**Kick-off: stepper motor with holding brake**

Builders of feed and lifting axes want to position by counting steps, with no feedback, and need the load held when power is cut. We will make a five-phase stepper motor with a built-in holding brake, 5,000 a year.

**Performance**
- 500 full steps a turn; 4 N m holding torque; 3,000 rpm at most.
- Customers' drives chop 70 V to 2.8 A a phase. The brake supply is 24 V. Allow about 39 W in all at standstill.
- With power off it holds 1.2 N m. When power returns, the step count must still be right.
- Shaft loads: 110 N radial at mid-length, 175 N pull, 30 N push.
- Continuous duty in air up to 40 °C.
- IP41 at the shaft, IP54 elsewhere.

**Interfaces**
- Flange 85 mm square, pilot 60 h8 and 2 mm high, four M6 screws on a 70 mm square, fitted from behind the flange.
- Shaft 12 h6, 30 mm long, key DIN 6885 A 4 x 4 x 18.
- Motor cable: M23 x 1 plug, twelve places, leaving toward the rear. Both ends of every phase are brought out.
- Brake cable: square four-contact appliance plug.
- Protective earth on M5.

**Limits**
- At most 235 mm behind the flange face.
- Inside the 85 mm square, except on the cable side; 130 mm high there in all.
- At most 5.5 kg.
- A worn brake must be replaceable with the motor still on the machine.

**Means**
We machine, grind, wind, impregnate, paint and assemble in house. Regular suppliers cover sheet metal, forgings, castings, extrusions, plastics, rubber, stampings, powder metal, electronics and catalogue parts.

---

**What 500 steps and 4 N m ask for**

Five phases give ten switching states to a tooth pitch, so 50 rotor teeth give 360/(50 x 10) = 0.72° a step. I use ten poles with four teeth each. Every pole's teeth are shifted half a pitch plus one step against those of the last.

At the rotor's radius of 21.9 mm, 4 N m is 183 N of pull across the air gap. That calls for a small gap and as much iron as the 85 mm square holds. At 3,000 rpm the teeth pass at 2,500 Hz, so the iron must be thin sheet.

**Filling the square with iron**

A round core in a finned aluminium sleeve is the obvious build. With a 3 mm wall, the sleeve leaves a 79 mm core, takes more than half of a yoke that is 4.7 mm at its thinnest and puts a joint in the heat path. I let some of the laminations be the fins instead. The core is 85 mm across. Five square-eared sheets form a fin 2.5 mm thick, with 17 round ones between one fin and the next, eight fins in all. The 92 mm stack holds 144 round and 40 finned sheets of 0.5 mm M400-50A. At 920,000 sheets a year both are stamped, then bonded and honed as a stack. The last packet is filled to height, because sheet thickness adds up.

The corners are notched, so the M6 mounting screws can be reached from behind. Four M4 tie bolts run through the fins' ears and clamp both shields on the stack.

The gap is 0.12 mm. Both shields therefore centre in the honed 44 mm bore, on 43.97 mm spigots, which can shift by only 0.015 mm.

**A rotor in three sections**

One magnet between two 36 mm caps would spread the flux of a single magnet face over three times the tooth length. Three sections, each a 36 x 18 x 4 mm NdFeB ring between two 12 mm caps, keep the teeth loaded.

Solid steel caps are simpler, but I estimate 44 W of eddy loss at 420 rpm, which would take the magnets past their 150 °C. Laminated caps should lose under 4 W. One non-magnetic key clocks all six. The teeth stand a quarter pitch off the keyway, so a cap turned over is half a pitch on.

**Winding and its twenty ends**

Each pole carries 48 turns of 0.8 mm wire, wound in place; a 2.4 mm lane stays free for the needle. Ten coils of 0.36 ohm at 2.8 A lose 10 x 0.36 x 2.8² = 28 W when cold. Folded PET liners and two moulded PA6-GF30 insulators keep copper off iron.

Joining twenty ends by hand invites crossed phases. They are wrapped on pins and soldered into a ring board, which pairs opposite coils and ends in a keyed ten-pole header rated 5 A. Ten leads run from its plug through the housing's roof to a bought M23 elbow rated 8 A. Their service loop comes no nearer to the axis than about 15 mm, where the shaft's radius is 5.75 mm.

**Shaft and bearings**

The shaft is stainless 303, because magnetic steel would short the magnets. It runs in two shielded 6201 bearings, 110 mm apart between centres. The radial load acts 24 mm ahead of the front one, which carries 110 x 134/110 = 134 N; the rear one carries 24 N.

The front bearing is located both ways. The rear one floats under a wave spring of 89 N, so the 30 N push never lifts the shaft off its shoulder. Pull and spring together put 264 N on the front bearing, against a static rating of 3.1 kN.

**Holding with the power off**

A permanent-magnet brake releases only while the coil's current cancels the magnet; too much or too little grips again. A spring-applied brake needs only enough pull, so I take that.

Inside the connection housing it would save length. But the lead plug reaches 8.5 mm into the 37.5 mm housing and leaves 29 mm for a 32 mm brake, and changing it would mean taking off the rear cover. It goes outside, on the rear cover, as a closed unit with its own plug.

Three springs give 59 N each. On two faces at a mean radius of 18.6 mm, with a friction of 0.35, they hold 2 x 177 x 0.0186 x 0.35 = 2.3 N m. The rated 1.2 N m still holds at a friction of 0.19. The coil draws 24²/52 = 11 W.

The disc has about 1.0° of play on its square hub, and the armature 0.5° on its guide pins: 1.5° together. A load of 1.2 N m against 4 N m deflects the rotor by 0.35°, so 3.6 - 2 x 0.35 = 2.9° may be lost before it falls into the next tooth.

**Processes and joints**

Both shields, the housing and the cover are die-cast A380 with draft, and have 0.6 mm of machining stock on their joint faces. Brake flange and body are turned from bar, the armature is blanked and ground, and the hub is sintered. The friction disc is hot-pressed, faced and broached.

NBR gaskets 0.5 mm thick are squeezed to 0.4 mm in milled seats, while the ears outside bear metal on metal. Copper washers seal the brake's three screws. Sealant closes the stator's ends and the brake's joints.

**Order of assembly and service**

1. Bond and hone the stack; fit liners, insulators and pins; wind, solder on the board, test and varnish.
2. Press the caps on the shaft, with magnets and spacers between them; grind and balance; add the rear bearing and the brake hub. The hub needs an estimated 3 kN. With the shaft standing on its tip, none of that passes through a bearing.
3. Press the rotor into the front shield and its bearing, lower both into the stator, pass the rear shield over the hub through its 21 mm hole, and tighten the tie bolts. Magnetise the rotor in place.
4. Fit the housing, pass the harness's plug through the roof and latch it, screw on the receptacle, close the cover and stick the load label into its sunk field.
5. Build and test the brake on the bench, slide it over the hub and fit three M4 screws.

In service, once any hanging load is propped, the brake's plug and those three screws release it to the rear. Hub and motor stay in place.

**Check against the brief**

- 500 steps: met by the tooth count; accuracy to be tested.
- 4 N m holding: to be tested; estimate 4.4 N m with warm magnets.
- 3,000 rpm: to be tested. I expect full torque to about 420 rpm and only about 0.5 N m at the top.
- Supply and power: met cold, 28 + 11 = 39 W, but missed warm. At 110 °C copper has 35% more resistance, so the winding takes 38 W and the brake coil 8 W. I have to ask the buyer whether 46 W may be drawn; if not, the winding needs more copper.
- Brake 1.2 N m: met by calculation. The release pull, estimated at 300 N against 183 N of spring, is to be tested hot and at low voltage.
- Step count after power loss: not met if the 70 V fails, alone or with the 24 V. The backlash alone fits, 1.5° against 2.9°, but the load also moves while the brake closes: 1.2 N m turns the bare rotor, about 0.0002 kg m², through the remaining 1.4° in 3 ms, and such brakes take some 10 ms. An axis running at 420 rpm turns 25° in that time, and if only the 70 V fails, the 24 V can keep the brake open. Both supplies must be buffered behind the machine's stop button, which cuts them together, so that when either fails the drive stops the axis, closes the brake and lets go only once it grips; how long that takes is to be tested. From that time the charge of both buffers has to be worked out, and the buyer has to say whether the customers' drives can do this.
- Shaft loads: met. The output keyway leaves a 9.5 mm core, which sees 24 MPa at 4 N m. In the 11.5 mm ring groove, 110 N at 19 mm bend with 14 MPa. Even tripled for the notches, both stay well below 303's fatigue strength of about 200 MPa.
- Continuous duty at 40 °C: to be tested; estimate under 110 °C in free air.
- IP41 and IP54: to be tested.
- Flange, shaft, cable and earth interfaces: met. Flange 85 mm, pilot 59.98 mm (h8: 59.954 to 60) and 2 mm high, holes on 70 mm; shaft 11.99 mm (h6: 11.989 to 12), 30 mm long, key 4 x 4 x 18; M23 with ten pins, four-contact plug, M5.
- Length behind the flange: met, 208.6 of 235 mm over the brake's screw heads.
- Section and height: met, 85 mm wide and 115.4 of 130 mm high over the connector.
- Mass: met, specified at 4.57 of 5.5 kg. Adding up the pieces gives about 4.8 kg, to be weighed.
- Brake replacement: met.

Three weak spots stay open. The brake is weaker than the motor, so no more than 1.2 N m may hang on the shaft when power is cut. The motor lifts more, and that load would fall, so a yellow label on the rear cover reads HANGING LOAD MAX. 1.2 N m. It stays there when the brake is changed. The brake has no hand release. At the shaft only the bearing's own shield keeps dirt out, which rules out wet mounting faces. Before release the buyer must tell us whether the label is enough or a stronger brake is needed, whether axes must be freed by hand, and whether the mounting faces stay dry.

The model that follows counts on no buffer. I hold back its release for that.

design.py (build123d, millimetres) builds the pieces and their assembly, and ends with product, the parts list, where each made piece names the folder of its shop programs. Its other words: bodies: what moves as one, the first standing still; joins: how the copies of a body hold; joints: a tree, each at 0 in the pose drawn; after: joints that move first; stops: copies that meet at the end of a range; springs: their two ends; cables: drawn only; order: each copy with the way it comes from, and how far; show: about six seconds of the product at work; stands: false if it is held, hung or bolted down; mounted: what a wall, door or bench holds; in_place: wound, tied or threaded where it sits; yearly: how many are made in a year; spec: the ratings, loads, sizes and flows of such a product; drives: what moves each axis; tools: tool points with their payload. Part 1 of 2:

FILE: design.py
"""Five-phase hybrid stepper motor, 85 mm frame, 70 V 2.8 A, with a 24 V holding brake.

Pieces are built with z along the shaft. In the motor's frame z runs from the flange face
toward the brake and y points up; angles count as seen from behind.
"""
from functools import cache
from math import cos, radians, sin, tan

from build123d import *


# ---------------------------------------------------------------- frame
FRAME = 85
AXIS_HEIGHT = FRAME / 2
EAR = 29.5                      # the corner notches begin this far from the middle
NOTCH_R, EAR_R = 5.5, 1.5
SCREW_OUT, SCREW_SIDE = 38, 25  # each of the eight ears carries one screw line
STOCK = 0.6                     # machining stock on the die castings
SHIELD_DRAFT, HOUSING_DRAFT, COVER_DRAFT, CORE_DRAFT = 1, 0.5, 2, 2
MOULD_DRAFT = 0.7
GASKET_T, GASKET_GAP = 0.5, 0.4  # squeezed by 20%
CHAMFER, LEAD_IN = 0.5, 0.3     # on spigots and seats; on pin holes and sintered bores
PUNCH_LAND = 0.2                # beside the chamfers of sintered pieces
PITCH = {2.5: 0.45, 3: 0.5, 4: 0.7, 5: 0.8}

# ---------------------------------------------------------------- front shield
FRONT_L, PLATE_T, FLANGE_R = 18, 9, 7.5
MOUNT_SQUARE, MOUNT_D = 70, 6.5          # four M6 screws on a 99 circle
PILOT_D, PILOT_H, PILOT_RECESS_D = 59.98, 2, 50   # pilot 60 h8
RELIEF_ID, RELIEF_OD, RELIEF_DEPTH = 63, 79, 0.4
HEAD_SLOT_W, HEAD_SLOT_DEPTH = 9.5, 4
FRONT_WALL, SHAFT_HOLE_D = 4, 22
WINDING_ROOM_D = 80                      # room for the coil ends and their terminals
RIBS, RIB_W, RIB_H = 8, 3, 2
TIE_D, TIE_L, TIE_SHANK_D, TIE_THREAD_L = 4, 115, 3.5, 14
TIE_CORE_D = 5.2

# ---------------------------------------------------------------- bearings 6201-2Z C3
BEARING_ID, BEARING_OD, BEARING_W = 12, 32, 10
INNER_RING_D, BEARING_GAP, BEARING_SHIELD_SUNK = 18.4, 0.3, 0.4
SHOULDER_RELIEF_D, SHOULDER_RELIEF = 26, 0.5
BORE_GROOVE_D, BORE_GROOVE_W, BORE_RING_T = 33.7, 1.3, 1.2   # DIN 472, 32 x 1.2
SPRING_ROOM, WAVE_OD, WAVE_WALL, WAVE_T = 2, 31.4, 3.4, 0.4
ORING_CORD, ORING_GROOVE_D, ORING_GROOVE_W = 1.5, 34.5, 2

# ---------------------------------------------------------------- stator
# The core is stacked to its height, 92 +-0.25 under the press: the last packet takes round sheets until it is reached.
# That is 12 N of the wave spring's 89, and the rotor's ends have 2.5 of room.
SHEET = 0.5                              # with its coat and varnish
STACK_L, CORE_D, CORE_FLATS = 92, 85, 84
FINS, FIN_T, FIN_PITCH, FIRST_FIN = 8, 2.5, 11, 6.5
FIN_GAP, FIN_R = 14, 2
FIN_HOLE_D, FIN_PILOT_D = 4.3, 3
BORE_D, AIR_GAP = 44, 0.12
POLES, POLE_TEETH, ROTOR_TEETH = 10, 4, 50
POLE_W, SHOE_BACK, YOKE_IN = 6, 24.6, 35.5        # from the axis along a pole
SHOE_SIDE = 5.5                          # a shoe's back ends this far from the pole's middle at most
TOOTH_GAP, TOOTH_DEPTH, SLOT_R = 1.65, 1.2, 0.5
POLE_ANGLE, TOOTH_ANGLE = 360 / POLES, 360 / ROTOR_TEETH
STEP_ANGLE = TOOTH_ANGLE / POLES
SPIGOT_D, SPIGOT_L, SPIGOT_RELIEF = BORE_D - 0.03, 2, 0.4   # the shields centre in the stator bore

# ---------------------------------------------------------------- winding and board
# The liners stand out past both ends of the stack and past the shoes: 1.4 of creepage at least, where 70 V asks for 1.3
LINER_T, LINER_R, LINER_LIP, LINER_OUT = 0.25, 0.5, 6.7, 1.5
LINER_L = STACK_L + 2 * LINER_OUT
LINER_PLAY, COIL_PLAY = 0.1, 0.15        # from the liner to the insulator, and to the copper
INSULATOR_PLATE, PLATE_EDGE, INSULATOR_H, INSULATOR_OUT = LINER_OUT, 0.6, 7, 37.1
CHEEK_T, CHEEK_W = 1.2, 12.4
POST_D, POST_H, PEG_D, PEG_H, PEG_HOLE_D = 3.4, 9.5, 1.6, 2.2, 1.8   # three posts, pegged into the core and into the board
PEG_ANGLES = (54, 126, 270)              # uneven, so that insulator and board go on one way only
TERMINAL_D, TERMINAL_L, TERMINAL_IN, TERMINALS_APART = 1, 9, 4, 9
TERMINAL_BOSS_D, TERMINAL_GRIP, TERMINAL_HOLE_D = 2.8, 0.05, 1.3
WIRE_D, WRAP_TURNS, COIL_END = 0.8, 2, 5
NEEDLE_LANE = 2.4                        # stays free between neighbouring coils, for a winding needle of 2
BOARD_OD, BOARD_ID, BOARD_T, BOARD_HOLE_D = 78, 48.5, 1.6, 1
HEADER_Y, HEADER_PITCH, HEADER_H = 32, 3, 9.9     # Micro-Fit 3.0, 2 x 5
LEAD_PLUG_L, LEAD_PLUG_IN, LEAD_D = 14, 7, 1.3
HEADER_PIN_W, CONTACT_W, CONTACT_END = 0.64, 1.7, 2
LINING = LINER_T + COIL_PLAY             # from the iron to the copper
COIL_IN, COIL_OUT = SHOE_BACK + LINING, YOKE_IN - LINING

# ---------------------------------------------------------------- rotor
# Each cap is a bonded stack of the stator's sheet, made to its height +-0.25; its last sheets are rings, which centre the magnet.
ROTOR_D = BORE_D - 2 * AIR_GAP
SECTIONS, CAP_L, CAP_BORE, CAP_KEYWAY_R = 3, 12, 15, 0.25
MAGNET_OD, MAGNET_ID, MAGNET_T, MAGNET_SUNK = 36, 18, 4, 1
INDEX_D, INDEX_CIRCLE = 3, 25            # for the pins of the press tool, which carry a cap to the key
SPACER_D, SPACER_T, SPACER_PLAY = 36, 2.5, 0.4
SECTION_L = 2 * CAP_L + MAGNET_T - 2 * MAGNET_SUNK
ROTOR_L = SECTIONS * SECTION_L + (SECTIONS - 1) * SPACER_T

# ---------------------------------------------------------------- shaft
SHAFT_OUT, SHAFT_D = 30, 11.99           # 12 h6
KEY_W, KEY_L, KEY_FROM_TIP, KEYWAY_DEPTH = 4, 18, 3, 2.5   # DIN 6885 A
JOURNAL_D, COLLAR_D, ROTOR_SEAT_D = 12.005, 17.5, 15.02    # bearing seats 12 k5; the caps' seat is 0.02 tight
ROTOR_LEAD_D, ROTOR_LEAD_TAPER = 14.9, 1   # a cap slides on this and finds its key; a taper leads it onto its seat
TAIL_D, HUB_SEAT_D, SHAFT_END = 11.5, 10.02, 1             # the hub's seat 10 p6
SMALL_KEY_W, SMALL_KEYWAY_DEPTH, HUB_KEY_L, ROTOR_KEY_L = 3, 1.8, 8, 88   # DIN 6885 A
ROTOR_KEY_FROM_COLLAR = 1.5
BORE_KEYWAY_W, BORE_KEYWAY_DEPTH = 3.03, 1.4               # in caps and hub
KEY_GRIP = 0.02                          # keyways P9
RING_T, GROOVE_W, FRONT_GROOVE_D = 1, 1.1, 11.5            # DIN 471, 12 x 1
UNDERCUT, CENTRE_DEPTH = 0.2, 2          # at ground shoulders; centre holes in both ends

# ---------------------------------------------------------------- rear shield, housing, cover
REAR_L, HOUSING_L, COVER_T = 19.5, 37.5, 6
GASKET_SEAT_D, GASKET_FLATS = 91, 84.2   # outside the gaskets' seats the ears bear metal on metal
REAR_BEARING_IN, REAR_HOLE_D = 4, 21     # the hole passes over the brake's hub
WINDOW_W, WINDOW_Y0, WINDOW_Y1 = 21.4, 24.5, 36.8          # for the lead plug
EAR_CORE_D, TIE_TAP_L, HOUSING_TAP_L = 3.1, 10.5, 6
DOWEL_D, DOWEL_L, DOWEL_DEPTH = 4, 10, 5.5
DOWEL_TIGHT, DOWEL_FREE = 3.98, 4.1      # reamed
ROOM_FLATS, ROOM_DIAGONAL, ROOM_R, ROOM_DRAFT = 76, 79, 6, 1.5   # inside of the housing
REGISTER_D, REGISTER_DEPTH, COVER_SPIGOT_D, REGISTER_L = 77, 3.5, 76.94, 3   # the cover's spigot
SMALL_D, SMALL_CLEAR, SMALL_HEAD_ROOM = 3, 3.4, 6.2
HOUSING_SCREW_L, HOUSING_SCREW_SUNK = 50, 6.5              # tightened to 1 N m: 115 MPa under the head
SPOT_FACE_D, SPOT_FACE_STOCK, PASSAGE_CORE_D, PASSAGE_CORE_L = 6, 0.3, 5.2, 23   # their seats and passages
COVER_SCREW_L, COVER_SCREW_SUNK = 10, 2.6
COVER_WALL, COVER_BOSS_D, COVER_BOSS_H, COVER_THREAD_L = 3.5, 9, 2.5, 7.5
COVER_EDGE_R = 0.8
FIELD_X, FIELD_W, FIELD_H, FIELD_DEPTH = -36.5, 5, 28, 0.3   # the sunk field beside the brake
LABEL_T, LABEL_PLAY = 0.2, 0.4           # the load label lies in it
PAD_Y, PAD_W, PAD_R = 42, 28.6, 3.5      # bare pad under connector and earth screw
EARTH_D, EARTH_L, EARTH_X, EARTH_Z, EARTH_PAD_W = 5, 8, -21.5, 10, 14.5
LEAD_HOLE_W, LEAD_HOLE_R, LEAD_HOLE_UNDER = 18, 4, 0.8     # it passes the lead plug; both edges are chamfered
LOOP_R, LOOP_Y = 7, 24                   # the leads' service loop, too short to reach the shaft
ROOF_IN, ROOF_W, EARTH_BOSS_IN, EARTH_BOSS_W = 36.3, 26, 30.6, 8.4   # the roof is thickened inside, so that its threads are blind
FOOT_THREAD_L, FOOT_DRILL_L, EARTH_THREAD_L, EARTH_DRILL_L = 3.8, 4.5, 8.7, 10

# ---------------------------------------------------------------- M23 angled receptacle
CONNECTOR_Z = 21.5                       # from the housing's front face
ELBOW_W, ELBOW_H, ELBOW_NOSE, ELBOW_CHAMFER = 25, 30.5, 16.5, 2.5
ELBOW_AXIS, ELBOW_LUG, FLUTE_D, THROAT_D = 18, 2.5, 5.3, 13.2   # the neck is slim, so that a driver reaches the foot screws
ELBOW_BORE = 18
FLANGE_SQUARE, FLANGE_SCREW_D, FLANGE_SCREW_L = 19.8, 2.5, 6
BARREL_FLANGE_T, BARREL_L, BARREL_D, BARREL_BORE = 2, 21, 22, 19.3
BARREL_THREAD_D, BARREL_THREADS = 23, 10                   # M23 x 1
INSERT_FACE, SLEEVE_END, SLEEVE_OD, SLEEVE_ID = 9, 15, 17.2, 15.4
PIN_D, PIN_FROM, PIN_TO, PIN_CIRCLE, INNER_PIN_CIRCLE = 1, -2, 16.5, 10.6, 4

# ---------------------------------------------------------------- brake
BRAKE_D, BRAKE_L, BRAKE_FLANGE_T = 60, 32, 3.5
BRAKE_SCREW_D, BRAKE_SCREW_L, BRAKE_SCREW_CIRCLE, BRAKE_SCREW_CLEAR = 4, 40, 52, 4.3
BRAKE_EDGE, BRAKE_END_EDGE = 0.3, 0.6
SEAL_WASHER_D, SEAL_WASHER_T = 7.5, 0.5
BRAKE_SPIGOT_D, BRAKE_SPIGOT_PLAY, BRAKE_SPIGOT_L, BRAKE_FLANGE_BORE = 26, 0.04, 2.5, 21
DISC_D, DISC_T, DISC_FACE_ID, DISC_RELIEF, DISC_STOCK = 43.5, 3.5, 30, 0.4, 0.2
HUB_FLATS, HUB_L, HUB_BORE, HUB_R, HUB_PAST = 14.5, 9, 10, 1.5, 1.8   # it reaches past the disc, for the frame's tolerances
DISC_PLAY, GUIDE_PLAY = 0.1, 0.2         # 1.5 degrees of backlash in all, where a load of 1.2 N m allows 2.9
END_ROOM_D, END_ROOM_DEPTH = 18, 2.5     # in the inner pole, for the shaft's end
ARMATURE_D, ARMATURE_T, ARMATURE_BORE, BRAKE_GAP = 56, 2.8, 21, 0.2
BRAKE_ROOM_D, INNER_POLE_D, OUTER_POLE_D, BRAKE_FLOOR = 57, 28, 41, 4.5
GUIDE_CIRCLE, GUIDE_ANGLE, GUIDE_D, GUIDE_L = 50, 16, 3, 20
GUIDE_TIGHT, GUIDE_FREE = 2.98, 3.1      # reamed
GUIDE_OUT, GUIDE_SOCKET_DEPTH = 1.5, 1.7   # the pins stand out of the flange and clock the brake on the cover
CLOSING_ANGLE, CLOSING_SCREW_L, CLOSING_THREAD_L = 74, 16, 7.5   # three screws of its own keep the brake shut
SUNK_HEAD_D, COUNTERSINK_D = 6.72, 6.9   # ISO 10642 M3
SPRING_D, SPRING_WIRE, SPRING_COILS, SPRING_FREE = 6, 1, 8, 20       # 59 N each as fitted
POCKET_D, POCKET_DEPTH = 6.5, 14
BRAKE_BODY_L = BRAKE_L - BRAKE_FLANGE_T
POLE_FACE = DISC_T + ARMATURE_T + BRAKE_GAP
SPRING_FITTED = POCKET_DEPTH + BRAKE_GAP

# ---------------------------------------------------------------- brake plug; heights from the shaft's axis
PLUG_ANGLE, PLUG_Z = 60, 10              # from the brake body's front face
SADDLE_L, SADDLE_W, SADDLE_WAIST, SADDLE_END_W, SADDLE_TOP = 30, 19, 12, 9, 37
PLUG_FLANGE_T, PLUG_W, PLUG_CHAMFER, PLUG_TOP = 2, 16, 2.3, 47.5
PLUG_SCREWS_APART, PLUG_SCREW_L, PLUG_THREAD_END = 24, 16, 22.2
BLADE_SQUARE = 7.6
BRAKE_LEAD_HOLE_D, BUSH_BORE, BUSH_L, BUSH_COLLAR_D = 5, 3.8, 6, 6.4
CHANNEL_W, CHANNEL_OUT = 6, 24.5         # in the outer pole: the coil's leads slide down it to their hole

# ---------------------------------------------------------------- stations along the shaft
Z_STATOR = FRONT_L
Z_REAR = Z_STATOR + STACK_L
Z_HOUSING = Z_REAR + REAR_L
Z_COVER = Z_HOUSING + HOUSING_L
Z_BRAKE = Z_COVER + COVER_T
Z_DISC = Z_BRAKE + BRAKE_FLANGE_T
Z_ARMATURE = Z_DISC + DISC_T
Z_HUB_END = Z_ARMATURE + HUB_PAST
Z_HUB = Z_HUB_END - HUB_L
Z_FRONT_BEARING = FRONT_WALL
Z_BORE_GROOVE = Z_FRONT_BEARING + BEARING_W + BORE_RING_T - BORE_GROOVE_W
Z_REAR_BEARING = Z_REAR + REAR_BEARING_IN
Z_ROTOR = Z_STATOR + (STACK_L - ROTOR_L) / 2
Z_ROTOR_LEAD = Z_ROTOR + ROTOR_L + CHAMFER
Z_BOARD = Z_REAR + POST_H
Z_KEY = -SHAFT_OUT + KEY_FROM_TIP + KEY_L / 2
Z_HUB_KEY = Z_HUB + HUB_L / 2
Z_ROTOR_KEY = Z_ROTOR + ROTOR_KEY_FROM_COLLAR + ROTOR_KEY_L / 2
REAR_FLOOR = REAR_BEARING_IN + BEARING_W + SPRING_ROOM

UP = (Align.CENTER, Align.CENTER, Align.MIN)
DOWN = (Align.CENTER, Align.CENTER, Align.MAX)


# ================================================================ shared geometry
def polar(angle, out, side=0):
    """The point that lies 'out' along a ray and 'side' to its left."""
    a = radians(angle)
    return out * cos(a) - side * sin(a), out * sin(a) + side * cos(a)


def lean(depth, angle):
    return depth * tan(radians(angle))


def four_ways(corners):
    """Corners (x, y[, radius]) of one quadrant, repeated round the axis."""
    return [(*polar(90 * k, c[0], c[1]), *c[2:]) for k in range(4) for c in corners]


TIE_LINES = four_ways([(SCREW_OUT, SCREW_SIDE)])        # tie bolts, dowels and cover screws
HOUSING_LINES = four_ways([(SCREW_SIDE, SCREW_OUT)])    # housing screws
DOWEL_LINES = TIE_LINES[0::2]
MOUNT_HOLES = four_ways([(MOUNT_SQUARE / 2, MOUNT_SQUARE / 2)])
FLANGE_SCREWS = four_ways([(FLANGE_SQUARE / 2, FLANGE_SQUARE / 2)])
BRAKE_SCREWS = [polar(120 * k, BRAKE_SCREW_CIRCLE / 2) for k in range(3)]
GUIDES = [polar(120 * k + GUIDE_ANGLE, GUIDE_CIRCLE / 2) for k in range(3)]
SPRINGS = [polar(120 * k - GUIDE_ANGLE, GUIDE_CIRCLE / 2) for k in range(3)]
CLOSING_SCREWS = [polar(120 * k + CLOSING_ANGLE, GUIDE_CIRCLE / 2) for k in range(3)]
POLE_ANGLES = [90 + k * POLE_ANGLE for k in range(POLES)]
COIL_ENDS = [[polar(a, INSULATOR_OUT, s * TERMINALS_APART / 2) for s in (-1, 1)] for a in POLE_ANGLES]
TERMINALS = [end for ends in COIL_ENDS for end in ends]
PEGS = [polar(a, INSULATOR_OUT) for a in PEG_ANGLES]
HEADER_PINS = [(c * HEADER_PITCH, HEADER_Y + r * HEADER_PITCH / 2) for r in (1, -1) for c in range(-2, 3)]
HEADER_PEGS = [(s * 9, HEADER_Y - 2.44) for s in (-1, 1)]
OUTER_PINS = [polar(90 + 40 * k, PIN_CIRCLE / 2) for k in range(9)]
INNER_PINS = [polar(270 + 120 * k, INNER_PIN_CIRCLE / 2) for k in range(3)]
USED_PINS = [OUTER_PINS[k] for k in (2, 1, 0, 8, 7, 3, 4)] + [INNER_PINS[0], OUTER_PINS[5], OUTER_PINS[6]]


def outline(corners):
    """A face from corners (x, y) or (x, y, radius)."""
    with BuildSketch() as face:
        with BuildLine():
            FilletPolyline([c[:2] for c in corners], radius=[c[2] if len(c) > 2 else 0 for c in corners], close=True)
        make_face()
    return face.sketch


def turned(profile):
    """A solid of revolution about z from corners (r, z) or (r, z, radius)."""
    with BuildPart() as solid:
        with BuildSketch(Plane.XZ):
            add(outline(profile))
        revolve(axis=Axis.Z)
    return solid.part


def drafted(corners, start, end, angle):
    """A prism on these corners from z = start to z = end, narrowing by its draft."""
    with BuildPart() as prism:
        with BuildSketch(Plane.XY.offset(start)):
            add(outline(corners))
        extrude(amount=end - start)
        draft(prism.faces().sort_by(Axis.Z)[1:-1], Plane.XY.offset(start), angle if end > start else -angle)
    return prism.part


def box_corners(x0, x1, y0, y1, radius=0):
    return [(x0, y0, radius), (x1, y0, radius), (x1, y1, radius), (x0, y1, radius)]


def core_pin(d, mouth, tip, angle=CORE_DRAFT, radius=0):
    """The room that a drafted core pin leaves, d across at its mouth."""
    return turned([(0, mouth), (d / 2, mouth), (d / 2 - lean(abs(tip - mouth), angle), tip, radius), (0, tip)])


def blind_hole(d, depth, drill, drill_depth):
    """A tapped or reamed hole from z = 0 downward, with the rest of its pilot drilling."""
    return turned([(0, 0), (d / 2, 0), (d / 2, -depth), (drill / 2, -depth), (drill / 2, -drill_depth), (0, -drill_depth - 0.3 * drill)])


def drilled_hole(d, depth):
    return turned([(0, 0), (d / 2, 0), (d / 2, -depth), (0, -depth - 0.3 * d)])


def tapped_hole(d, depth):
    return blind_hole(d, depth, d - PITCH[d], depth + 2 * PITCH[d])


def countersink(d, size=LEAD_IN):
    """The lead-in of a hole that runs from z = 0 downward."""
    return turned([(0, 0), (d / 2 + size, 0), (d / 2, -size), (0, -size)])


def reamed_hole(d, depth):
    with BuildPart() as hole:
        add(blind_hole(d, depth, round(d - 0.2, 1), depth + 1))
        add(countersink(d))
    return hole.part


def frame_corners():
    """The square with four notched corners that shields, housing and cover share."""
    return four_ways([(FRAME / 2, EAR, EAR_R), (EAR, EAR, NOTCH_R), (EAR, FRAME / 2, EAR_R)])


def room_corners(flats=ROOM_FLATS, diagonal=ROOM_DIAGONAL):
    side = diagonal * cos(radians(45)) - flats / 2
    return four_ways([(flats / 2, side, ROOM_R), (side, flats / 2, ROOM_R)])


def seat_cut(floor, mouth, hole_d, through):
    """What the lathe takes out of a bearing boss that opens toward +z or -z."""
    way = 1 if mouth > floor else -1
    r, relief = BEARING_OD / 2, floor - way * SHOULDER_RELIEF
    return turned([(0, through), (hole_d / 2, through), (hole_d / 2, relief), (SHOULDER_RELIEF_D / 2, relief), (SHOULDER_RELIEF_D / 2, floor), (r, floor),
                   (r, mouth - way * CHAMFER), (r + CHAMFER, mouth), (r + CHAMFER, mouth + way), (0, mouth + way)])


def spigot_cut(face, way, d, length, relief):
    """What the lathe takes off a joint face and the spigot that stands on it."""
    r, tip, far = d / 2, face + way * length, face + way * (length + 2)
    root = [(r + 2, face - way * relief), (r + 2, face)] if relief else []
    return turned([(0, far), (0, tip), (r - CHAMFER, tip), (r, tip - way * CHAMFER), (r, face - way * relief), *root, (FRAME, face), (FRAME, far)])


# ================================================================ shields, housing, cover
FLANGE_CORNERS = four_ways([(FRAME / 2, FRAME / 2, FLANGE_R)])


def head_pocket():
    r = HEAD_SLOT_W / 2
    return drafted(box_corners(SCREW_OUT - r, FRAME / 2 + r + 1, SCREW_SIDE - r, SCREW_SIDE + r, r - 0.3), -STOCK, HEAD_SLOT_DEPTH, 3)


@cache
def front_shield_casting():
    rim, tip = FRONT_L + STOCK, FRONT_L + SPIGOT_L + STOCK
    boss, seat, room = SPIGOT_D / 2 + 0.3, BEARING_OD / 2 - 0.3, WINDING_ROOM_D / 2
    with BuildPart() as shield:
        add(drafted(FLANGE_CORNERS, -STOCK, PLATE_T, SHIELD_DRAFT))
        add(drafted(frame_corners(), -STOCK, rim, SHIELD_DRAFT))
        # Room for the coil ends round the bearing boss, with ribs on its floor
        add(turned([(0, rim), (room, rim), (room - lean(rim - FRONT_WALL, CORE_DRAFT), FRONT_WALL, 1.5), (0, FRONT_WALL)]), mode=Mode.SUBTRACT)
        add(turned([(0, FRONT_WALL), (boss + 2.5, FRONT_WALL), (boss + lean(tip - FRONT_WALL, 1), FRONT_WALL + 1.5), (boss, tip), (0, tip)]))
        with PolarLocations(0, RIBS):
            add(drafted(box_corners(boss - 1, room + 1, -RIB_W / 2, RIB_W / 2), FRONT_WALL, FRONT_WALL + RIB_H, 5))
        # Pilot ring, and the relief round it that lets the corners bear
        pilot_top = -PILOT_H - STOCK
        add(turned([(0, 0), (PILOT_D / 2 + 0.6, 0), (PILOT_D / 2 + 0.4, pilot_top), (0, pilot_top)]))
        add(core_pin(PILOT_RECESS_D, pilot_top, 0, 6, 0.8), mode=Mode.SUBTRACT)
        add(turned([(RELIEF_ID / 2, -STOCK), (RELIEF_OD / 2, -STOCK), (RELIEF_OD / 2 - 0.3, RELIEF_DEPTH), (RELIEF_ID / 2 + 0.3, RELIEF_DEPTH)]), mode=Mode.SUBTRACT)
        add(core_pin(2 * seat, tip, FRONT_WALL + STOCK, 1, 1), mode=Mode.SUBTRACT)
        add(core_pin(SHAFT_HOLE_D - 0.6, FRONT_WALL + STOCK, 0, 3), mode=Mode.SUBTRACT)
        # Open pockets for the tie bolts' heads
        with PolarLocations(0, 4):
            add(head_pocket(), mode=Mode.SUBTRACT)
        with Locations(*TIE_LINES):
            add(core_pin(TIE_CORE_D, rim, HEAD_SLOT_DEPTH, 1.5), mode=Mode.SUBTRACT)
        with Locations(*HOUSING_LINES):   # the other four ears are cored out
            add(core_pin(TIE_CORE_D, rim, FRONT_WALL, CORE_DRAFT), mode=Mode.SUBTRACT)
        with Locations(*MOUNT_HOLES):
            add(core_pin(MOUNT_D - 0.5, PLATE_T, -STOCK, 3), mode=Mode.SUBTRACT)
    return shield.part


def make_front_shield():
    with BuildPart() as shield:
        add(front_shield_casting())
        add(spigot_cut(0, -1, PILOT_D, PILOT_H, 0), mode=Mode.SUBTRACT)
        add(spigot_cut(FRONT_L, 1, SPIGOT_D, SPIGOT_L, SPIGOT_RELIEF), mode=Mode.SUBTRACT)
        add(seat_cut(Z_FRONT_BEARING, FRONT_L + SPIGOT_L, SHAFT_HOLE_D, -1), mode=Mode.SUBTRACT)
        with Locations((0, 0, Z_BORE_GROOVE)):
            Cylinder(BORE_GROOVE_D / 2, BORE_GROOVE_W, align=UP, mode=Mode.SUBTRACT)
        with Locations(*MOUNT_HOLES):
            Cylinder(MOUNT_D / 2, PLATE_T, align=UP, mode=Mode.SUBTRACT)
    return shield.part


@cache
def rear_shield_casting():
    back, tip = REAR_L + STOCK, -SPIGOT_L - STOCK
    boss, seat, room = SPIGOT_D / 2 + 0.3, BEARING_OD / 2 - 0.3, WINDING_ROOM_D / 2
    with BuildPart() as shield:
        add(drafted(frame_corners(), -STOCK, back, SHIELD_DRAFT))
        # Room for coil ends and board round the bearing boss
        add(turned([(0, -STOCK), (room, -STOCK), (room - lean(REAR_FLOOR + STOCK, 1.5), REAR_FLOOR, 0.8), (0, REAR_FLOOR)]), mode=Mode.SUBTRACT)
        add(turned([(0, REAR_FLOOR), (boss + 1.3, REAR_FLOOR), (boss + lean(REAR_FLOOR - tip, 1), REAR_FLOOR - 1), (boss, tip), (0, tip)]))
        add(core_pin(2 * seat, tip, REAR_FLOOR - STOCK, 1, 1), mode=Mode.SUBTRACT)
        add(core_pin(REAR_HOLE_D - 0.6, REAR_FLOOR - STOCK, back, 3), mode=Mode.SUBTRACT)
        add(drafted(box_corners(-WINDOW_W / 2, WINDOW_W / 2, WINDOW_Y0, WINDOW_Y1, 2.5), back, REAR_FLOOR, 3), mode=Mode.SUBTRACT)
        # The tie bolts' ears are cored from both sides; the housing screws pass freely as far as their thread
        with Locations(*TIE_LINES):
            add(core_pin(EAR_CORE_D, back, REAR_L / 2 + 1), mode=Mode.SUBTRACT)
            add(core_pin(EAR_CORE_D, -STOCK, REAR_L / 2 - 1), mode=Mode.SUBTRACT)
        with Locations(*HOUSING_LINES):
            add(core_pin(SMALL_CLEAR + 1.2, back, HOUSING_TAP_L), mode=Mode.SUBTRACT)
    return shield.part


def make_rear_shield():
    with BuildPart() as shield:
        add(rear_shield_casting())
        add(spigot_cut(0, -1, SPIGOT_D, SPIGOT_L, SPIGOT_RELIEF), mode=Mode.SUBTRACT)
        add(seat_cut(REAR_FLOOR, -SPIGOT_L, REAR_HOLE_D, REAR_L + 1), mode=Mode.SUBTRACT)
        with Locations((0, 0, REAR_BEARING_IN + BEARING_W / 2)):
            Cylinder(ORING_GROOVE_D / 2, ORING_GROOVE_W, mode=Mode.SUBTRACT)
        split(bisect_by=Plane.XY.offset(REAR_L), keep=Keep.BOTTOM)
        with Locations(*TIE_LINES):
            Cylinder((TIE_D - PITCH[TIE_D]) / 2, REAR_L, align=UP, mode=Mode.SUBTRACT)
            Cylinder(TIE_D / 2, TIE_TAP_L, align=UP, mode=Mode.SUBTRACT)
        with Locations(*HOUSING_LINES):
            Cylinder(SMALL_D / 2, HOUSING_TAP_L, align=UP, mode=Mode.SUBTRACT)
        with Locations(*[(*p, REAR_L) for p in DOWEL_LINES]):
            add(reamed_hole(DOWEL_TIGHT, DOWEL_DEPTH), mode=Mode.SUBTRACT)
    return shield.part


EARTH_PLANE = Plane((EARTH_X, PAD_Y, EARTH_Z), x_dir=(1, 0, 0), z_dir=(0, 1, 0))


@cache
def housing_casting():
    back = HOUSING_L + STOCK
    with BuildPart() as housing:
        add(drafted(frame_corners(), back, -STOCK, HOUSING_DRAFT))
        add(drafted(room_corners(), back, -STOCK, ROOM_DRAFT), mode=Mode.SUBTRACT)
        add(drafted(box_corners(-ROOF_W / 2, ROOF_W / 2, ROOF_IN, PAD_Y - 1, 1), -STOCK, HOUSING_L - REGISTER_DEPTH + 0.3, HOUSING_DRAFT))
        add(drafted(box_corners(-EAR + 2, EARTH_X + EARTH_BOSS_W / 2, EARTH_BOSS_IN, PAD_Y - 1, 2), -STOCK, EARTH_Z + EARTH_D, ROOM_DRAFT))
        # Passages for the housing screws, cored from both ends; under the heads the core is narrow and leaves a full seat
        seat = HOUSING_L - HOUSING_SCREW_SUNK + SPOT_FACE_STOCK
        with Locations(*HOUSING_LINES):
            add(core_pin(SMALL_HEAD_ROOM + 0.4, back, seat), mode=Mode.SUBTRACT)
            add(core_pin(EAR_CORE_D, seat, PASSAGE_CORE_L), mode=Mode.SUBTRACT)
            add(core_pin(PASSAGE_CORE_D, -STOCK, PASSAGE_CORE_L), mode=Mode.SUBTRACT)
        with Locations(*DOWEL_LINES, TIE_LINES[3]):   # the fourth ear takes the earth screw
            add(core_pin(EAR_CORE_D + 0.4, -STOCK, 2 * DOWEL_DEPTH), mode=Mode.SUBTRACT)
        with Locations(EARTH_PLANE):
            add(core_pin(EARTH_D - 1.1, 1, 0.5 - EARTH_DRILL_L), mode=Mode.SUBTRACT)
    return housing.part


def pad_corners():
    """The milled pad on the housing's roof, as (x, z): it runs out over the ear at the earth screw."""
    half, out = PAD_W / 2, -EAR - PAD_R - 1
    near, far = EARTH_Z - EARTH_PAD_W / 2, EARTH_Z + EARTH_PAD_W / 2
    return [(out, near), (6 - half, near, PAD_R), (6 - half, CONNECTOR_Z - half), (half, CONNECTOR_Z - half, PAD_R),
            (half, CONNECTOR_Z + half, PAD_R), (-half, CONNECTOR_Z + half, PAD_R), (-half, far), (out, far)]


def lead_hole():
    """Through the roof, from z = 0 downward."""
    under = ROOF_IN - PAD_Y + LEAD_HOLE_UNDER
    with BuildPart() as hole:
        for z, depth, taper in ((-CHAMFER, CHAMFER, -45), (-CHAMFER, under + CHAMFER, 0), (under, -LEAD_HOLE_UNDER, -45)):
            with BuildSketch(Plane.XY.offset(z)):
                RectangleRounded(LEAD_HOLE_W, LEAD_HOLE_W, LEAD_HOLE_R)
            extrude(amount=depth, taper=taper)
    return hole.part


def make_housing():
    roof = Plane((0, PAD_Y, 0), x_dir=(1, 0, 0), z_dir=(0, 1, 0))   # its y is the housing's -z
    with BuildPart() as housing:
        add(housing_casting())
        split(bisect_by=Plane.XY, keep=Keep.TOP)
        split(bisect_by=Plane.XY.offset(HOUSING_L), keep=Keep.BOTTOM)
        with Locations((0, 0, HOUSING_L)):
            Cylinder(REGISTER_D / 2, REGISTER_DEPTH, align=DOWN, mode=Mode.SUBTRACT)
        with Locations((0, 0, 0), (0, 0, HOUSING_L)):
            Cylinder(GASKET_SEAT_D / 2, 2 * GASKET_GAP, mode=Mode.SUBTRACT)
        with Locations((0, 0, HOUSING_L - GASKET_GAP)):
            add(countersink(REGISTER_D), mode=Mode.SUBTRACT)
        with Locations(*[(*p, HOUSING_L) for p in TIE_LINES]):
            add(tapped_hole(SMALL_D, COVER_THREAD_L), mode=Mode.SUBTRACT)
        with Locations(*[(*p, HOUSING_L - HOUSING_SCREW_SUNK) for p in HOUSING_LINES]):
            Cylinder(SPOT_FACE_D / 2, HOUSING_SCREW_SUNK, align=UP, mode=Mode.SUBTRACT)
            Cylinder(SMALL_CLEAR / 2, HOUSING_L, align=DOWN, mode=Mode.SUBTRACT)
        with Locations(*[Location((*p, 0), (180, 0, 0)) for p in DOWEL_LINES]):
            add(reamed_hole(DOWEL_FREE, DOWEL_DEPTH), mode=Mode.SUBTRACT)
        with BuildSketch(roof):
            add(outline([(c[0], -c[1], *c[2:]) for c in reversed(pad_corners())]))
        extrude(amount=2, dir=(0, 1, 0), mode=Mode.SUBTRACT)
        with Locations(roof.location * Pos(0, -CONNECTOR_Z)):
            add(lead_hole(), mode=Mode.SUBTRACT)
            with Locations(*FLANGE_SCREWS):
                Cylinder(FLANGE_SCREW_D / 2, FOOT_THREAD_L, align=DOWN, mode=Mode.SUBTRACT)
                Cylinder((FLANGE_SCREW_D - PITCH[FLANGE_SCREW_D]) / 2, FOOT_DRILL_L, align=DOWN, mode=Mode.SUBTRACT)
        with Locations(EARTH_PLANE):
            Cylinder(EARTH_D / 2, EARTH_THREAD_L, align=DOWN, mode=Mode.SUBTRACT)
            Cylinder((EARTH_D - PITCH[EARTH_D]) / 2, EARTH_DRILL_L, align=DOWN, mode=Mode.SUBTRACT)
    return housing.part


@cache
def cover_casting():
    tip, floor, ring, boss = -REGISTER_L - STOCK, COVER_T - COVER_WALL, REGISTER_D / 2, COVER_BOSS_D / 2
    with BuildPart() as cover:
        add(drafted(frame_corners(), -STOCK, COVER_T, COVER_DRAFT))
        fillet(cover.faces().sort_by(Axis.Z)[-1].edges(), COVER_EDGE_R)
        add(drafted(box_corners(FIELD_X - FIELD_W / 2, FIELD_X + FIELD_W / 2, -FIELD_H / 2, FIELD_H / 2, 0.5), COVER_T, COVER_T - FIELD_DEPTH, 15), mode=Mode.SUBTRACT)
        add(core_pin(BRAKE_D + 2, COVER_T, COVER_T + STOCK, 30))   # stock on the brake's seat
        add(turned([(0, -STOCK), (ring + 1.1, -STOCK), (ring + 0.45, -STOCK - 0.6), (ring + 0.3, tip), (0, tip)]))
        add(turned([(0, tip), (ring - 2.6, tip), (ring - 3.1, floor, 1.5), (0, floor)]), mode=Mode.SUBTRACT)
        with Locations(*BRAKE_SCREWS):
            add(turned([(0, floor), (boss + 1, floor), (boss, floor - 1), (boss - lean(floor + COVER_BOSS_H, 3), -COVER_BOSS_H, 0.5), (0, -COVER_BOSS_H)]))
            add(core_pin(EAR_CORE_D, COVER_T + STOCK, -COVER_BOSS_H), mode=Mode.SUBTRACT)
        add(core_pin(BRAKE_SPIGOT_D - 0.6, COVER_T + STOCK, floor, 3), mode=Mode.SUBTRACT)
        with Locations(*TIE_LINES):
            add(core_pin(SMALL_HEAD_ROOM + 0.2, COVER_T + STOCK, COVER_T - COVER_SCREW_SUNK, 3), mode=Mode.SUBTRACT)
            add(core_pin(SMALL_CLEAR + 0.4, COVER_T - COVER_SCREW_SUNK, -STOCK, 3), mode=Mode.SUBTRACT)
    return cover.part


def make_cover():
    with BuildPart() as cover:
        add(cover_casting())
        add(spigot_cut(0, -1, COVER_SPIGOT_D, REGISTER_L, 0), mode=Mode.SUBTRACT)
        split(bisect_by=Plane.XY.offset(COVER_T), keep=Keep.BOTTOM)
        Cylinder(BRAKE_SPIGOT_D / 2, COVER_T, align=UP, mode=Mode.SUBTRACT)
        with Locations((0, 0, COVER_T)):
            add(countersink(BRAKE_SPIGOT_D, CHAMFER), mode=Mode.SUBTRACT)
        with Locations(*BRAKE_SCREWS):
            Cylinder(BRAKE_SCREW_D / 2, 2 * COVER_T, mode=Mode.SUBTRACT)
        with Locations(*[(*p, COVER_T) for p in GUIDES]):
            add(drilled_hole(GUIDE_D + GUIDE_PLAY, GUIDE_SOCKET_DEPTH), mode=Mode.SUBTRACT)
            add(countersink(GUIDE_D + GUIDE_PLAY), mode=Mode.SUBTRACT)
    return cover.part


def make_load_label():
    """It lies below the cover's face, in the sunk field."""
    with BuildPart() as label:
        with BuildSketch():
            RectangleRounded(FIELD_W - LABEL_PLAY, FIELD_H - LABEL_PLAY, 0.5)
        extrude(amount=LABEL_T)
    return label.part


GASKET_OUTSIDE, GASKET_INSIDE = room_corners(GASKET_FLATS, GASKET_FLATS), room_corners(REGISTER_D + 0.6, ROOM_DIAGONAL + 0.2)


def make_housing_gasket():
    """Of 50 Shore A; it runs inside all screws and dowels."""
    with BuildPart() as gasket:
        with BuildSketch():
            add(outline(GASKET_OUTSIDE))
            add(outline(GASKET_INSIDE), mode=Mode.SUBTRACT)
        extrude(amount=GASKET_T)
    return gasket.part


# ================================================================ stator
def tooth_shift(pole):
    """Each pole's teeth stand half a pitch and one step further on than those of the last."""
    half = TOOTH_ANGLE / 2
    return (pole * (half + STEP_ANGLE) + half) % TOOTH_ANGLE - half


def slot_corners(pole):
    """The winding slot between a pole and the next, open to the bore."""
    shoe = (POLE_TEETH - 1) * TOOTH_ANGLE / 2 + 0.2 * TOOTH_ANGLE
    sides = []
    for k, way in ((pole, 1), (pole + 1, -1)):
        a, edge = 90 + k * POLE_ANGLE, tooth_shift(k) + way * shoe
        back = lean(SHOE_BACK, abs(edge))
        bevel = [(*polar(a + edge, BORE_D / 2 + TOOTH_DEPTH), 0.3)] if back > SHOE_SIDE else []
        sides.append([(*polar(a + edge, BORE_D / 2 - 1.5), 0.3), *bevel, (*polar(a, SHOE_BACK, way * min(back, SHOE_SIDE)), 0.3),
                      (*polar(a, SHOE_BACK, way * POLE_W / 2), SLOT_R), (*polar(a, YOKE_IN, way * POLE_W / 2), SLOT_R)])
    bottom = polar(90 + (pole + 0.5) * POLE_ANGLE, YOKE_IN / cos(radians(POLE_ANGLE / 2)))
    return [*sides[0], (*bottom, SLOT_R), *reversed(sides[1])]


TOOTH_GAP_ANGLES = [a + tooth_shift(k) + (n - (POLE_TEETH - 2) / 2) * TOOTH_ANGLE for k, a in enumerate(POLE_ANGLES) for n in range(POLE_TEETH - 1)]
FIN_CORNERS = four_ways([(CORE_FLATS / 2, FIN_GAP / 2 - 0.5), (FRAME / 2, FIN_GAP / 2, 0.5), (FRAME / 2, EAR, FIN_R), (EAR, EAR, NOTCH_R + 0.5),
                         (EAR, FRAME / 2, FIN_R), (FIN_GAP / 2, FRAME / 2, 0.5), (FIN_GAP / 2 - 0.5, CORE_FLATS / 2)])


@cache
def stator_window():
    """Bore, winding slots, tooth gaps and the holes for the insulators' pegs, the same in every lamination."""
    with BuildSketch() as window:
        Circle(BORE_D / 2)
        for pole in range(POLES):
            add(outline(slot_corners(pole)))
        with Locations(*[Location((*polar(a, BORE_D / 2), 0), a) for a in TOOTH_GAP_ANGLES]):
            SlotOverall(2 * TOOTH_DEPTH, TOOTH_GAP)
        with Locations(*PEGS):
            Circle(PEG_HOLE_D / 2)
    return window.sketch


def make_core_lamination():
    with BuildPart() as lamination:
        with BuildSketch():
            Circle(CORE_D / 2)
            Rectangle(CORE_FLATS, CORE_FLATS, mode=Mode.INTERSECT)
            add(stator_window(), mode=Mode.SUBTRACT)
        extrude(amount=SHEET)
    return lamination.part


def make_fin_lamination():
    with BuildPart() as lamination:
        with BuildSketch():
            add(outline(FIN_CORNERS))
            add(stator_window(), mode=Mode.SUBTRACT)
            with Locations(*TIE_LINES):
                Circle(FIN_HOLE_D / 2, mode=Mode.SUBTRACT)
            with Locations(*HOUSING_LINES):
                Circle(FIN_PILOT_D / 2, mode=Mode.SUBTRACT)
        extrude(amount=SHEET)
    return lamination.part


def liner_line(inset, radius):
    """A line round the slot that lies about +x, 'inset' from the iron, with a lip along the back of each pole shoe."""
    half, side, start, out = POLE_ANGLE / 2, POLE_W / 2 + inset, SHOE_BACK + inset, YOKE_IN - inset
    flank = [polar(-half, start, LINER_LIP), (*polar(-half, start, side), radius), (*polar(-half, out, side), radius)]
    return [*flank, (out / cos(radians(half)), 0, radius), *[(x, -y, *r) for x, y, *r in reversed(flank)]]


def make_slot_liner():
    with BuildPart() as liner:
        with BuildSketch():
            add(outline(liner_line(0, LINER_R + LINER_T) + liner_line(LINER_T, LINER_R)[::-1]))
        extrude(amount=LINER_L)
    return liner.part


def decagon(out):
    return [polar(k * POLE_ANGLE, out / cos(radians(POLE_ANGLE / 2))) for k in range(POLES)]


def make_end_insulator():
    """It lies on the end of the stack; the liners stand up into its ten windows."""
    wall_in, cheek_out = YOKE_IN + LINER_PLAY, SHOE_BACK - LINER_PLAY
    with BuildPart() as plate:
        add(drafted(box_corners(cheek_out - CHEEK_T / 2, wall_in + 0.5, LINER_PLAY - POLE_W / 2, POLE_W / 2 - LINER_PLAY), 0, INSULATOR_PLATE, MOULD_DRAFT))
        fillet(plate.faces().sort_by(Axis.Z)[-1].edges().filter_by(Axis.X), PLATE_EDGE)
    with BuildPart() as insulator:
        # Outer wall
        add(drafted(decagon(INSULATOR_OUT), 0, INSULATOR_H, MOULD_DRAFT))
        add(drafted(decagon(wall_in + lean(INSULATOR_H, MOULD_DRAFT)), INSULATOR_H, 0, MOULD_DRAFT), mode=Mode.SUBTRACT)
        # A plate over each pole's end, with a cheek that keeps the wire off the rotor
        with PolarLocations(0, POLES, 90):
            add(plate.part)
            add(drafted(box_corners(cheek_out - CHEEK_T, cheek_out, -CHEEK_W / 2, CHEEK_W / 2), 0, INSULATOR_H, MOULD_DRAFT))
        # Bosses for the terminal pins, and the posts that carry the board
        with Locations(*TERMINALS):
            add(core_pin(TERMINAL_BOSS_D, 0, INSULATOR_H, MOULD_DRAFT))
            add(core_pin(TERMINAL_D - TERMINAL_GRIP, INSULATOR_H, INSULATOR_H - TERMINAL_IN, 0), mode=Mode.SUBTRACT)
        with Locations(*PEGS):
            add(core_pin(POST_D, 0, POST_H, MOULD_DRAFT))
            add(core_pin(PEG_D, POST_H, POST_H + PEG_H, 1, 0.6))
            add(core_pin(PEG_D, 0, -PEG_H, 1, 0.6))
    return insulator.part


def make_terminal_pin():
    """Its point finds the hole in the board."""
    r = TERMINAL_D / 2
    return turned([(0, 0), (r - 0.2, 0), (r, 0.3), (r, TERMINAL_L - 0.8), (0.1, TERMINAL_L), (0, TERMINAL_L)])


def coil_width(out):
    """A coil fills its half of each slot up to the needle's lane, and stays within the liners' lips."""
    half = radians(POLE_ANGLE / 2)
    return (2 * out * sin(half) - NEEDLE_LANE) / cos(half)


def make_coil():
    """48 turns round the pole that lies along +x, 48% bare copper in its section; start and finish are wrapped round their terminal pins."""
    window_l, riser = STACK_L + 2 * INSULATOR_PLATE + 0.1, COIL_OUT - 1.5
    wrap_z, wrap_h = STACK_L / 2 + INSULATOR_H + 0.1, WRAP_TURNS * WIRE_D
    with BuildPart() as tail:
        with BuildLine() as path:
            FilletPolyline((riser, 0, window_l / 2 + 1), (riser, 0, wrap_z + wrap_h / 2), (INSULATOR_OUT, 0, wrap_z + wrap_h / 2), radius=WIRE_D)
        with BuildSketch(Plane(path.line @ 0)):
            Circle(WIRE_D / 2)
        sweep()
        with Locations((INSULATOR_OUT, 0, wrap_z)):
            Cylinder(TERMINAL_D / 2 + WIRE_D, wrap_h, align=UP)
            Cylinder(TERMINAL_D / 2, wrap_h, align=UP, mode=Mode.SUBTRACT)
    with BuildPart() as coil:
        for out, width in ((COIL_IN, 2 * (LINER_LIP - LINER_PLAY)), (COIL_OUT, coil_width(COIL_OUT))):
            with BuildSketch(Plane.YZ.offset(out)):
                RectangleRounded(width, window_l + 2 * COIL_END, COIL_END)
        loft(ruled=True)
        with BuildSketch(Plane.YZ):
            Rectangle(POLE_W + 2 * LINING, window_l)
        extrude(amount=YOKE_IN, mode=Mode.SUBTRACT)
        with Locations(*[(0, s * TERMINALS_APART / 2) for s in (-1, 1)]):
            add(tail.part)
    return coil.part


def make_connection_board():
    with BuildPart() as board:
        with BuildSketch():
            Circle(BOARD_OD / 2)
            Circle(BOARD_ID / 2, mode=Mode.SUBTRACT)
            with Locations(*PEGS):
                Circle(PEG_HOLE_D / 2, mode=Mode.SUBTRACT)
            with Locations(*TERMINALS):
                Circle(TERMINAL_HOLE_D / 2, mode=Mode.SUBTRACT)
            with Locations(*HEADER_PINS, *HEADER_PEGS):
                Circle(BOARD_HOLE_D / 2, mode=Mode.SUBTRACT)
        extrude(amount=BOARD_T)
    return board.part


CAVITIES = [(x, y - HEADER_Y) for x, y in HEADER_PINS]


def make_board_header():
    with BuildPart() as header:
        Box(19.1, 6.9, HEADER_H, align=UP)
        with Locations((0, -4.1, HEADER_H - 3.5)):   # catch for the plug's latch
            Box(1.4, 1.4, 2, align=UP)
        with Locations(*[(*p, HEADER_H) for p in CAVITIES]):
            Box(2.6, 2.6, LEAD_PLUG_IN, align=DOWN, mode=Mode.SUBTRACT)
            Box(HEADER_PIN_W, HEADER_PIN_W, HEADER_H, align=DOWN, mode=Mode.SUBTRACT)
        with Locations(*[(x, y - HEADER_Y) for x, y in HEADER_PEGS]):
            Cylinder(0.45, 3, align=DOWN)
    return header.part


def make_header_pin():
    with BuildPart() as pin:
        with BuildSketch(Plane.XY.offset(-3)):
            Rectangle(HEADER_PIN_W, HEADER_PIN_W)
        extrude(amount=HEADER_H + 1)
    return pin.part

def make_lead_plug():
    """From the header's mouth at z = 0."""
    with BuildPart() as plug:
        Box(15.9, 6.9, LEAD_PLUG_L - LEAD_PLUG_IN, align=UP)
        with Locations(*CAVITIES):
            Box(2.5, 2.5, LEAD_PLUG_IN - 0.2, align=DOWN)
            Box(CONTACT_W, CONTACT_W, LEAD_PLUG_L, mode=Mode.SUBTRACT)
        with BuildSketch(Plane.YZ):   # latch
            add(outline([(-3.4, 2), (-3.4, 3), (-5, 3), (-5.8, 6.5), (-6.6, 6.5), (-5.8, 2.5), (-5.8, -5), (-5.1, -5), (-4.4, -3.9), (-4.4, -3.55), (-4.9, -3.55), (-4.9, 2)]))
        extrude(amount=1.7, both=True)
    return plug.part


def make_plug_contact():
    """A socket for the header's pin, crimped on the lead at its upper end."""
    with BuildPart() as contact:
        with BuildSketch(Plane.XY.offset(0.5 - LEAD_PLUG_IN)):
            Rectangle(CONTACT_W, CONTACT_W)
            Rectangle(HEADER_PIN_W, HEADER_PIN_W, mode=Mode.SUBTRACT)
        extrude(amount=LEAD_PLUG_IN - 0.5)
        Box(CONTACT_W, CONTACT_W, CONTACT_END, align=UP)
    return contact.part


# ================================================================ rotor
def shaft_profile():
    """(r, z) from the tip to the tail, with the ring's groove and undercuts at the ground shoulders."""
    tip, end, c = -SHAFT_OUT, Z_HUB_END + SHAFT_END, CHAMFER
    out, journal, collar, seat, lead, tail, hub = (d / 2 for d in (SHAFT_D, JOURNAL_D, COLLAR_D, ROTOR_SEAT_D, ROTOR_LEAD_D, TAIL_D, HUB_SEAT_D))
    shoulder, tail_start = Z_FRONT_BEARING + BEARING_W, Z_REAR_BEARING + BEARING_W + c

    def groove(r, z):
        return [(r, z), (r, z + GROOVE_W)]

    return [(0, tip + CENTRE_DEPTH), (lean(CENTRE_DEPTH, 30), tip), (out - c, tip), (out, tip + c), (out, Z_FRONT_BEARING - GROOVE_W), *groove(FRONT_GROOVE_D / 2, Z_FRONT_BEARING - GROOVE_W),
            (journal, Z_FRONT_BEARING), (journal, shoulder - GROOVE_W), *groove(journal - UNDERCUT, shoulder - GROOVE_W),
            (collar, shoulder), (collar, Z_ROTOR), *groove(seat - UNDERCUT, Z_ROTOR), (seat, Z_ROTOR + GROOVE_W),
            (seat, Z_ROTOR_LEAD), (lead, Z_ROTOR_LEAD + ROTOR_LEAD_TAPER), (lead, Z_REAR_BEARING - 2 * c), (seat - c, Z_REAR_BEARING), *groove(journal - UNDERCUT, Z_REAR_BEARING),
            (journal, Z_REAR_BEARING + GROOVE_W), (journal, tail_start), (tail, tail_start + 2 * c), (tail, Z_HUB),
            *groove(hub - UNDERCUT, Z_HUB), (hub, Z_HUB + GROOVE_W), (hub, end - c), (hub - c, end),
            (lean(CENTRE_DEPTH, 30), end), (0, end - CENTRE_DEPTH)]


KEYWAYS = [(Z_KEY, KEY_L, KEY_W - KEY_GRIP, BEARING_ID / 2 - KEYWAY_DEPTH),
           (Z_HUB_KEY, HUB_KEY_L, SMALL_KEY_W - KEY_GRIP, HUB_BORE / 2 - SMALL_KEYWAY_DEPTH),
           (Z_ROTOR_KEY, ROTOR_KEY_L, SMALL_KEY_W - KEY_GRIP, CAP_BORE / 2 - SMALL_KEYWAY_DEPTH)]


def make_shaft():
    with BuildPart() as shaft:
        add(turned(shaft_profile()))
        for z, length, width, floor in KEYWAYS:
            with BuildSketch(Plane((0, floor, z), x_dir=(0, 0, 1), z_dir=(0, 1, 0))):
                SlotOverall(length, width)
            extrude(amount=width, mode=Mode.SUBTRACT)
    return shaft.part


def make_key(width, length):
    """DIN 6885 A, lying along z on y = 0."""
    with BuildPart() as key:
        with BuildSketch(Plane((0, 0, 0), x_dir=(0, 0, 1), z_dir=(0, 1, 0))):
            SlotOverall(length, width)
        extrude(amount=width)
        chamfer(key.faces().sort_by(Axis.Y)[-1].edges(), 0.2)
    return key.part


def keyed_bore(bore, stock=0):
    """A bore with its keyway toward +y."""
    with BuildSketch() as opening:
        Circle((bore - stock) / 2)
        Rectangle(BORE_KEYWAY_W, bore / 2 + BORE_KEYWAY_DEPTH, align=(Align.CENTER, Align.MIN))
    return opening.sketch


MAGNET_SEAT_D = MAGNET_OD + 0.2
ROTOR_GAP_ANGLES = [90 + (k + 0.25) * TOOTH_ANGLE for k in range(ROTOR_TEETH)]
CAP_KEYWAY = box_corners(-BORE_KEYWAY_W / 2, BORE_KEYWAY_W / 2, CAP_BORE / 2 - 1, CAP_BORE / 2 + BORE_KEYWAY_DEPTH, CAP_KEYWAY_R)
INDEX_HOLES = [polar(angle, INDEX_CIRCLE / 2) for angle in (0, 180)]


def cap_section(bore):
    """The teeth stand a quarter pitch off the keyway: a cap turned over on the key is half a pitch on."""
    with BuildSketch() as section:
        Circle(ROTOR_D / 2)
        with Locations(*[Location((*polar(a, ROTOR_D / 2), 0), a) for a in ROTOR_GAP_ANGLES]):
            SlotOverall(2 * TOOTH_DEPTH, TOOTH_GAP, mode=Mode.SUBTRACT)
        Circle(bore / 2, mode=Mode.SUBTRACT)
    return section.sketch


def make_cap_lamination():
    with BuildPart() as lamination:
        with BuildSketch():
            add(cap_section(CAP_BORE))
            add(outline(CAP_KEYWAY), mode=Mode.SUBTRACT)
            with Locations(*INDEX_HOLES):
                Circle(INDEX_D / 2, mode=Mode.SUBTRACT)
        extrude(amount=SHEET)
    return lamination.part


def make_cap_ring():
    with BuildPart() as ring:
        extrude(cap_section(MAGNET_SEAT_D), amount=SHEET)
    return ring.part


def pressed_lead_in(bore):
    """A bore's chamfer as a punch forms it from z = 0 downward: it ends in a flat."""
    land = bore / 2 + PUNCH_LAND
    return turned([(0, 0), (land + LEAD_IN, 0), (land, -LEAD_IN), (0, -LEAD_IN)])


def make_ring(outer, bore, height, edge=0):
    with BuildPart() as ring:
        Cylinder(outer / 2, height, align=UP)
        Cylinder(bore / 2, height, align=UP, mode=Mode.SUBTRACT)
        if edge:
            chamfer(ring.edges().filter_by(GeomType.CIRCLE).group_by(SortBy.RADIUS)[-1], edge)
    return ring.part


SPACER_BORE, SPACER_NOTCH_W = CAP_BORE + SPACER_PLAY, SMALL_KEY_W + SPACER_PLAY
SPACER_NOTCH = [(0, CAP_BORE / 2 - 1), (0, CAP_BORE / 2 + 1)]   # it clears the key


def make_rotor_spacer():
    with BuildPart() as spacer:
        with BuildSketch():
            Circle(SPACER_D / 2)
            Circle(SPACER_BORE / 2, mode=Mode.SUBTRACT)
            SlotArc(Edge.make_line(*SPACER_NOTCH), SPACER_NOTCH_W, mode=Mode.SUBTRACT)
        extrude(amount=SPACER_T)
    return spacer.part


def make_bearing_outer_ring():
    """With its two shields, which reach to the inner ring."""
    with BuildPart() as ring:
        add(make_ring(BEARING_OD, INNER_RING_D + 2 * BEARING_GAP, BEARING_W, 0.3))
        with Locations((0, 0, 0), (0, 0, BEARING_W)):
            Cylinder(SHOULDER_RELIEF_D / 2, 2 * BEARING_SHIELD_SUNK, mode=Mode.SUBTRACT)
    return ring.part


def make_retaining_ring(groove_d, width, thick, way):
    """DIN 471 (way 1: it stands out from its groove) or DIN 472 (way -1)."""
    r = groove_d / 2
    with BuildPart() as ring:
        with BuildSketch():
            Circle(max(r, r + way * width))
            with Locations(*[polar(270 + s * 150 / r, r + way * 1.7) for s in (-1, 1)]):
                Circle(1.65)
            Circle(min(r, r + way * width), mode=Mode.SUBTRACT)
            with Locations(*[polar(270 + s * 150 / r, r + way * 1.7) for s in (-1, 1)]):
                Circle(1.6)
                Circle(0.7, mode=Mode.SUBTRACT)
            with Locations((0, -r)):
                Rectangle(2.4, 10, mode=Mode.SUBTRACT)
        extrude(amount=thick)
    return ring.part


def make_wave_spring():
    """Three waves, 3.8 high when free and 2 as fitted; drawn 0.2 into what it presses."""
    outer, inner, thick = WAVE_OD / 2, WAVE_OD / 2 - WAVE_WALL, WAVE_T
    rise = (SPRING_ROOM + 0.2 - thick) / 2

    def crest(r, start):
        angles = [start + 10 * k for k in range(19)]
        ends = [(*polar(a + 90, 1), 0) for a in (start, start + 180)]
        return Edge.make_spline([Vector(*polar(a, r), rise * (1 - cos(radians(3 * a)))) for a in angles], [Vector(t) for t in ends])

    with BuildPart() as spring:
        for start in (0, 180):
            extrude(Face.make_surface_from_curves(crest(inner, start), crest(outer, start)), amount=thick, dir=(0, 0, 1))
    return spring.part


def make_o_ring():
    with BuildPart() as ring:
        Torus((BEARING_OD - 0.5 + ORING_CORD) / 2, ORING_CORD / 2)
    return ring.part


# ================================================================ main connector; z points out of each flange
def flange_sketch(hole_d, screw_hole_d):
    with BuildSketch() as flange:
        RectangleRounded(ELBOW_W, ELBOW_W, 2.6)
        Circle(hole_d / 2, mode=Mode.SUBTRACT)
        with Locations(*FLANGE_SCREWS):
            Circle(screw_hole_d / 2, mode=Mode.SUBTRACT)
    return flange.sketch
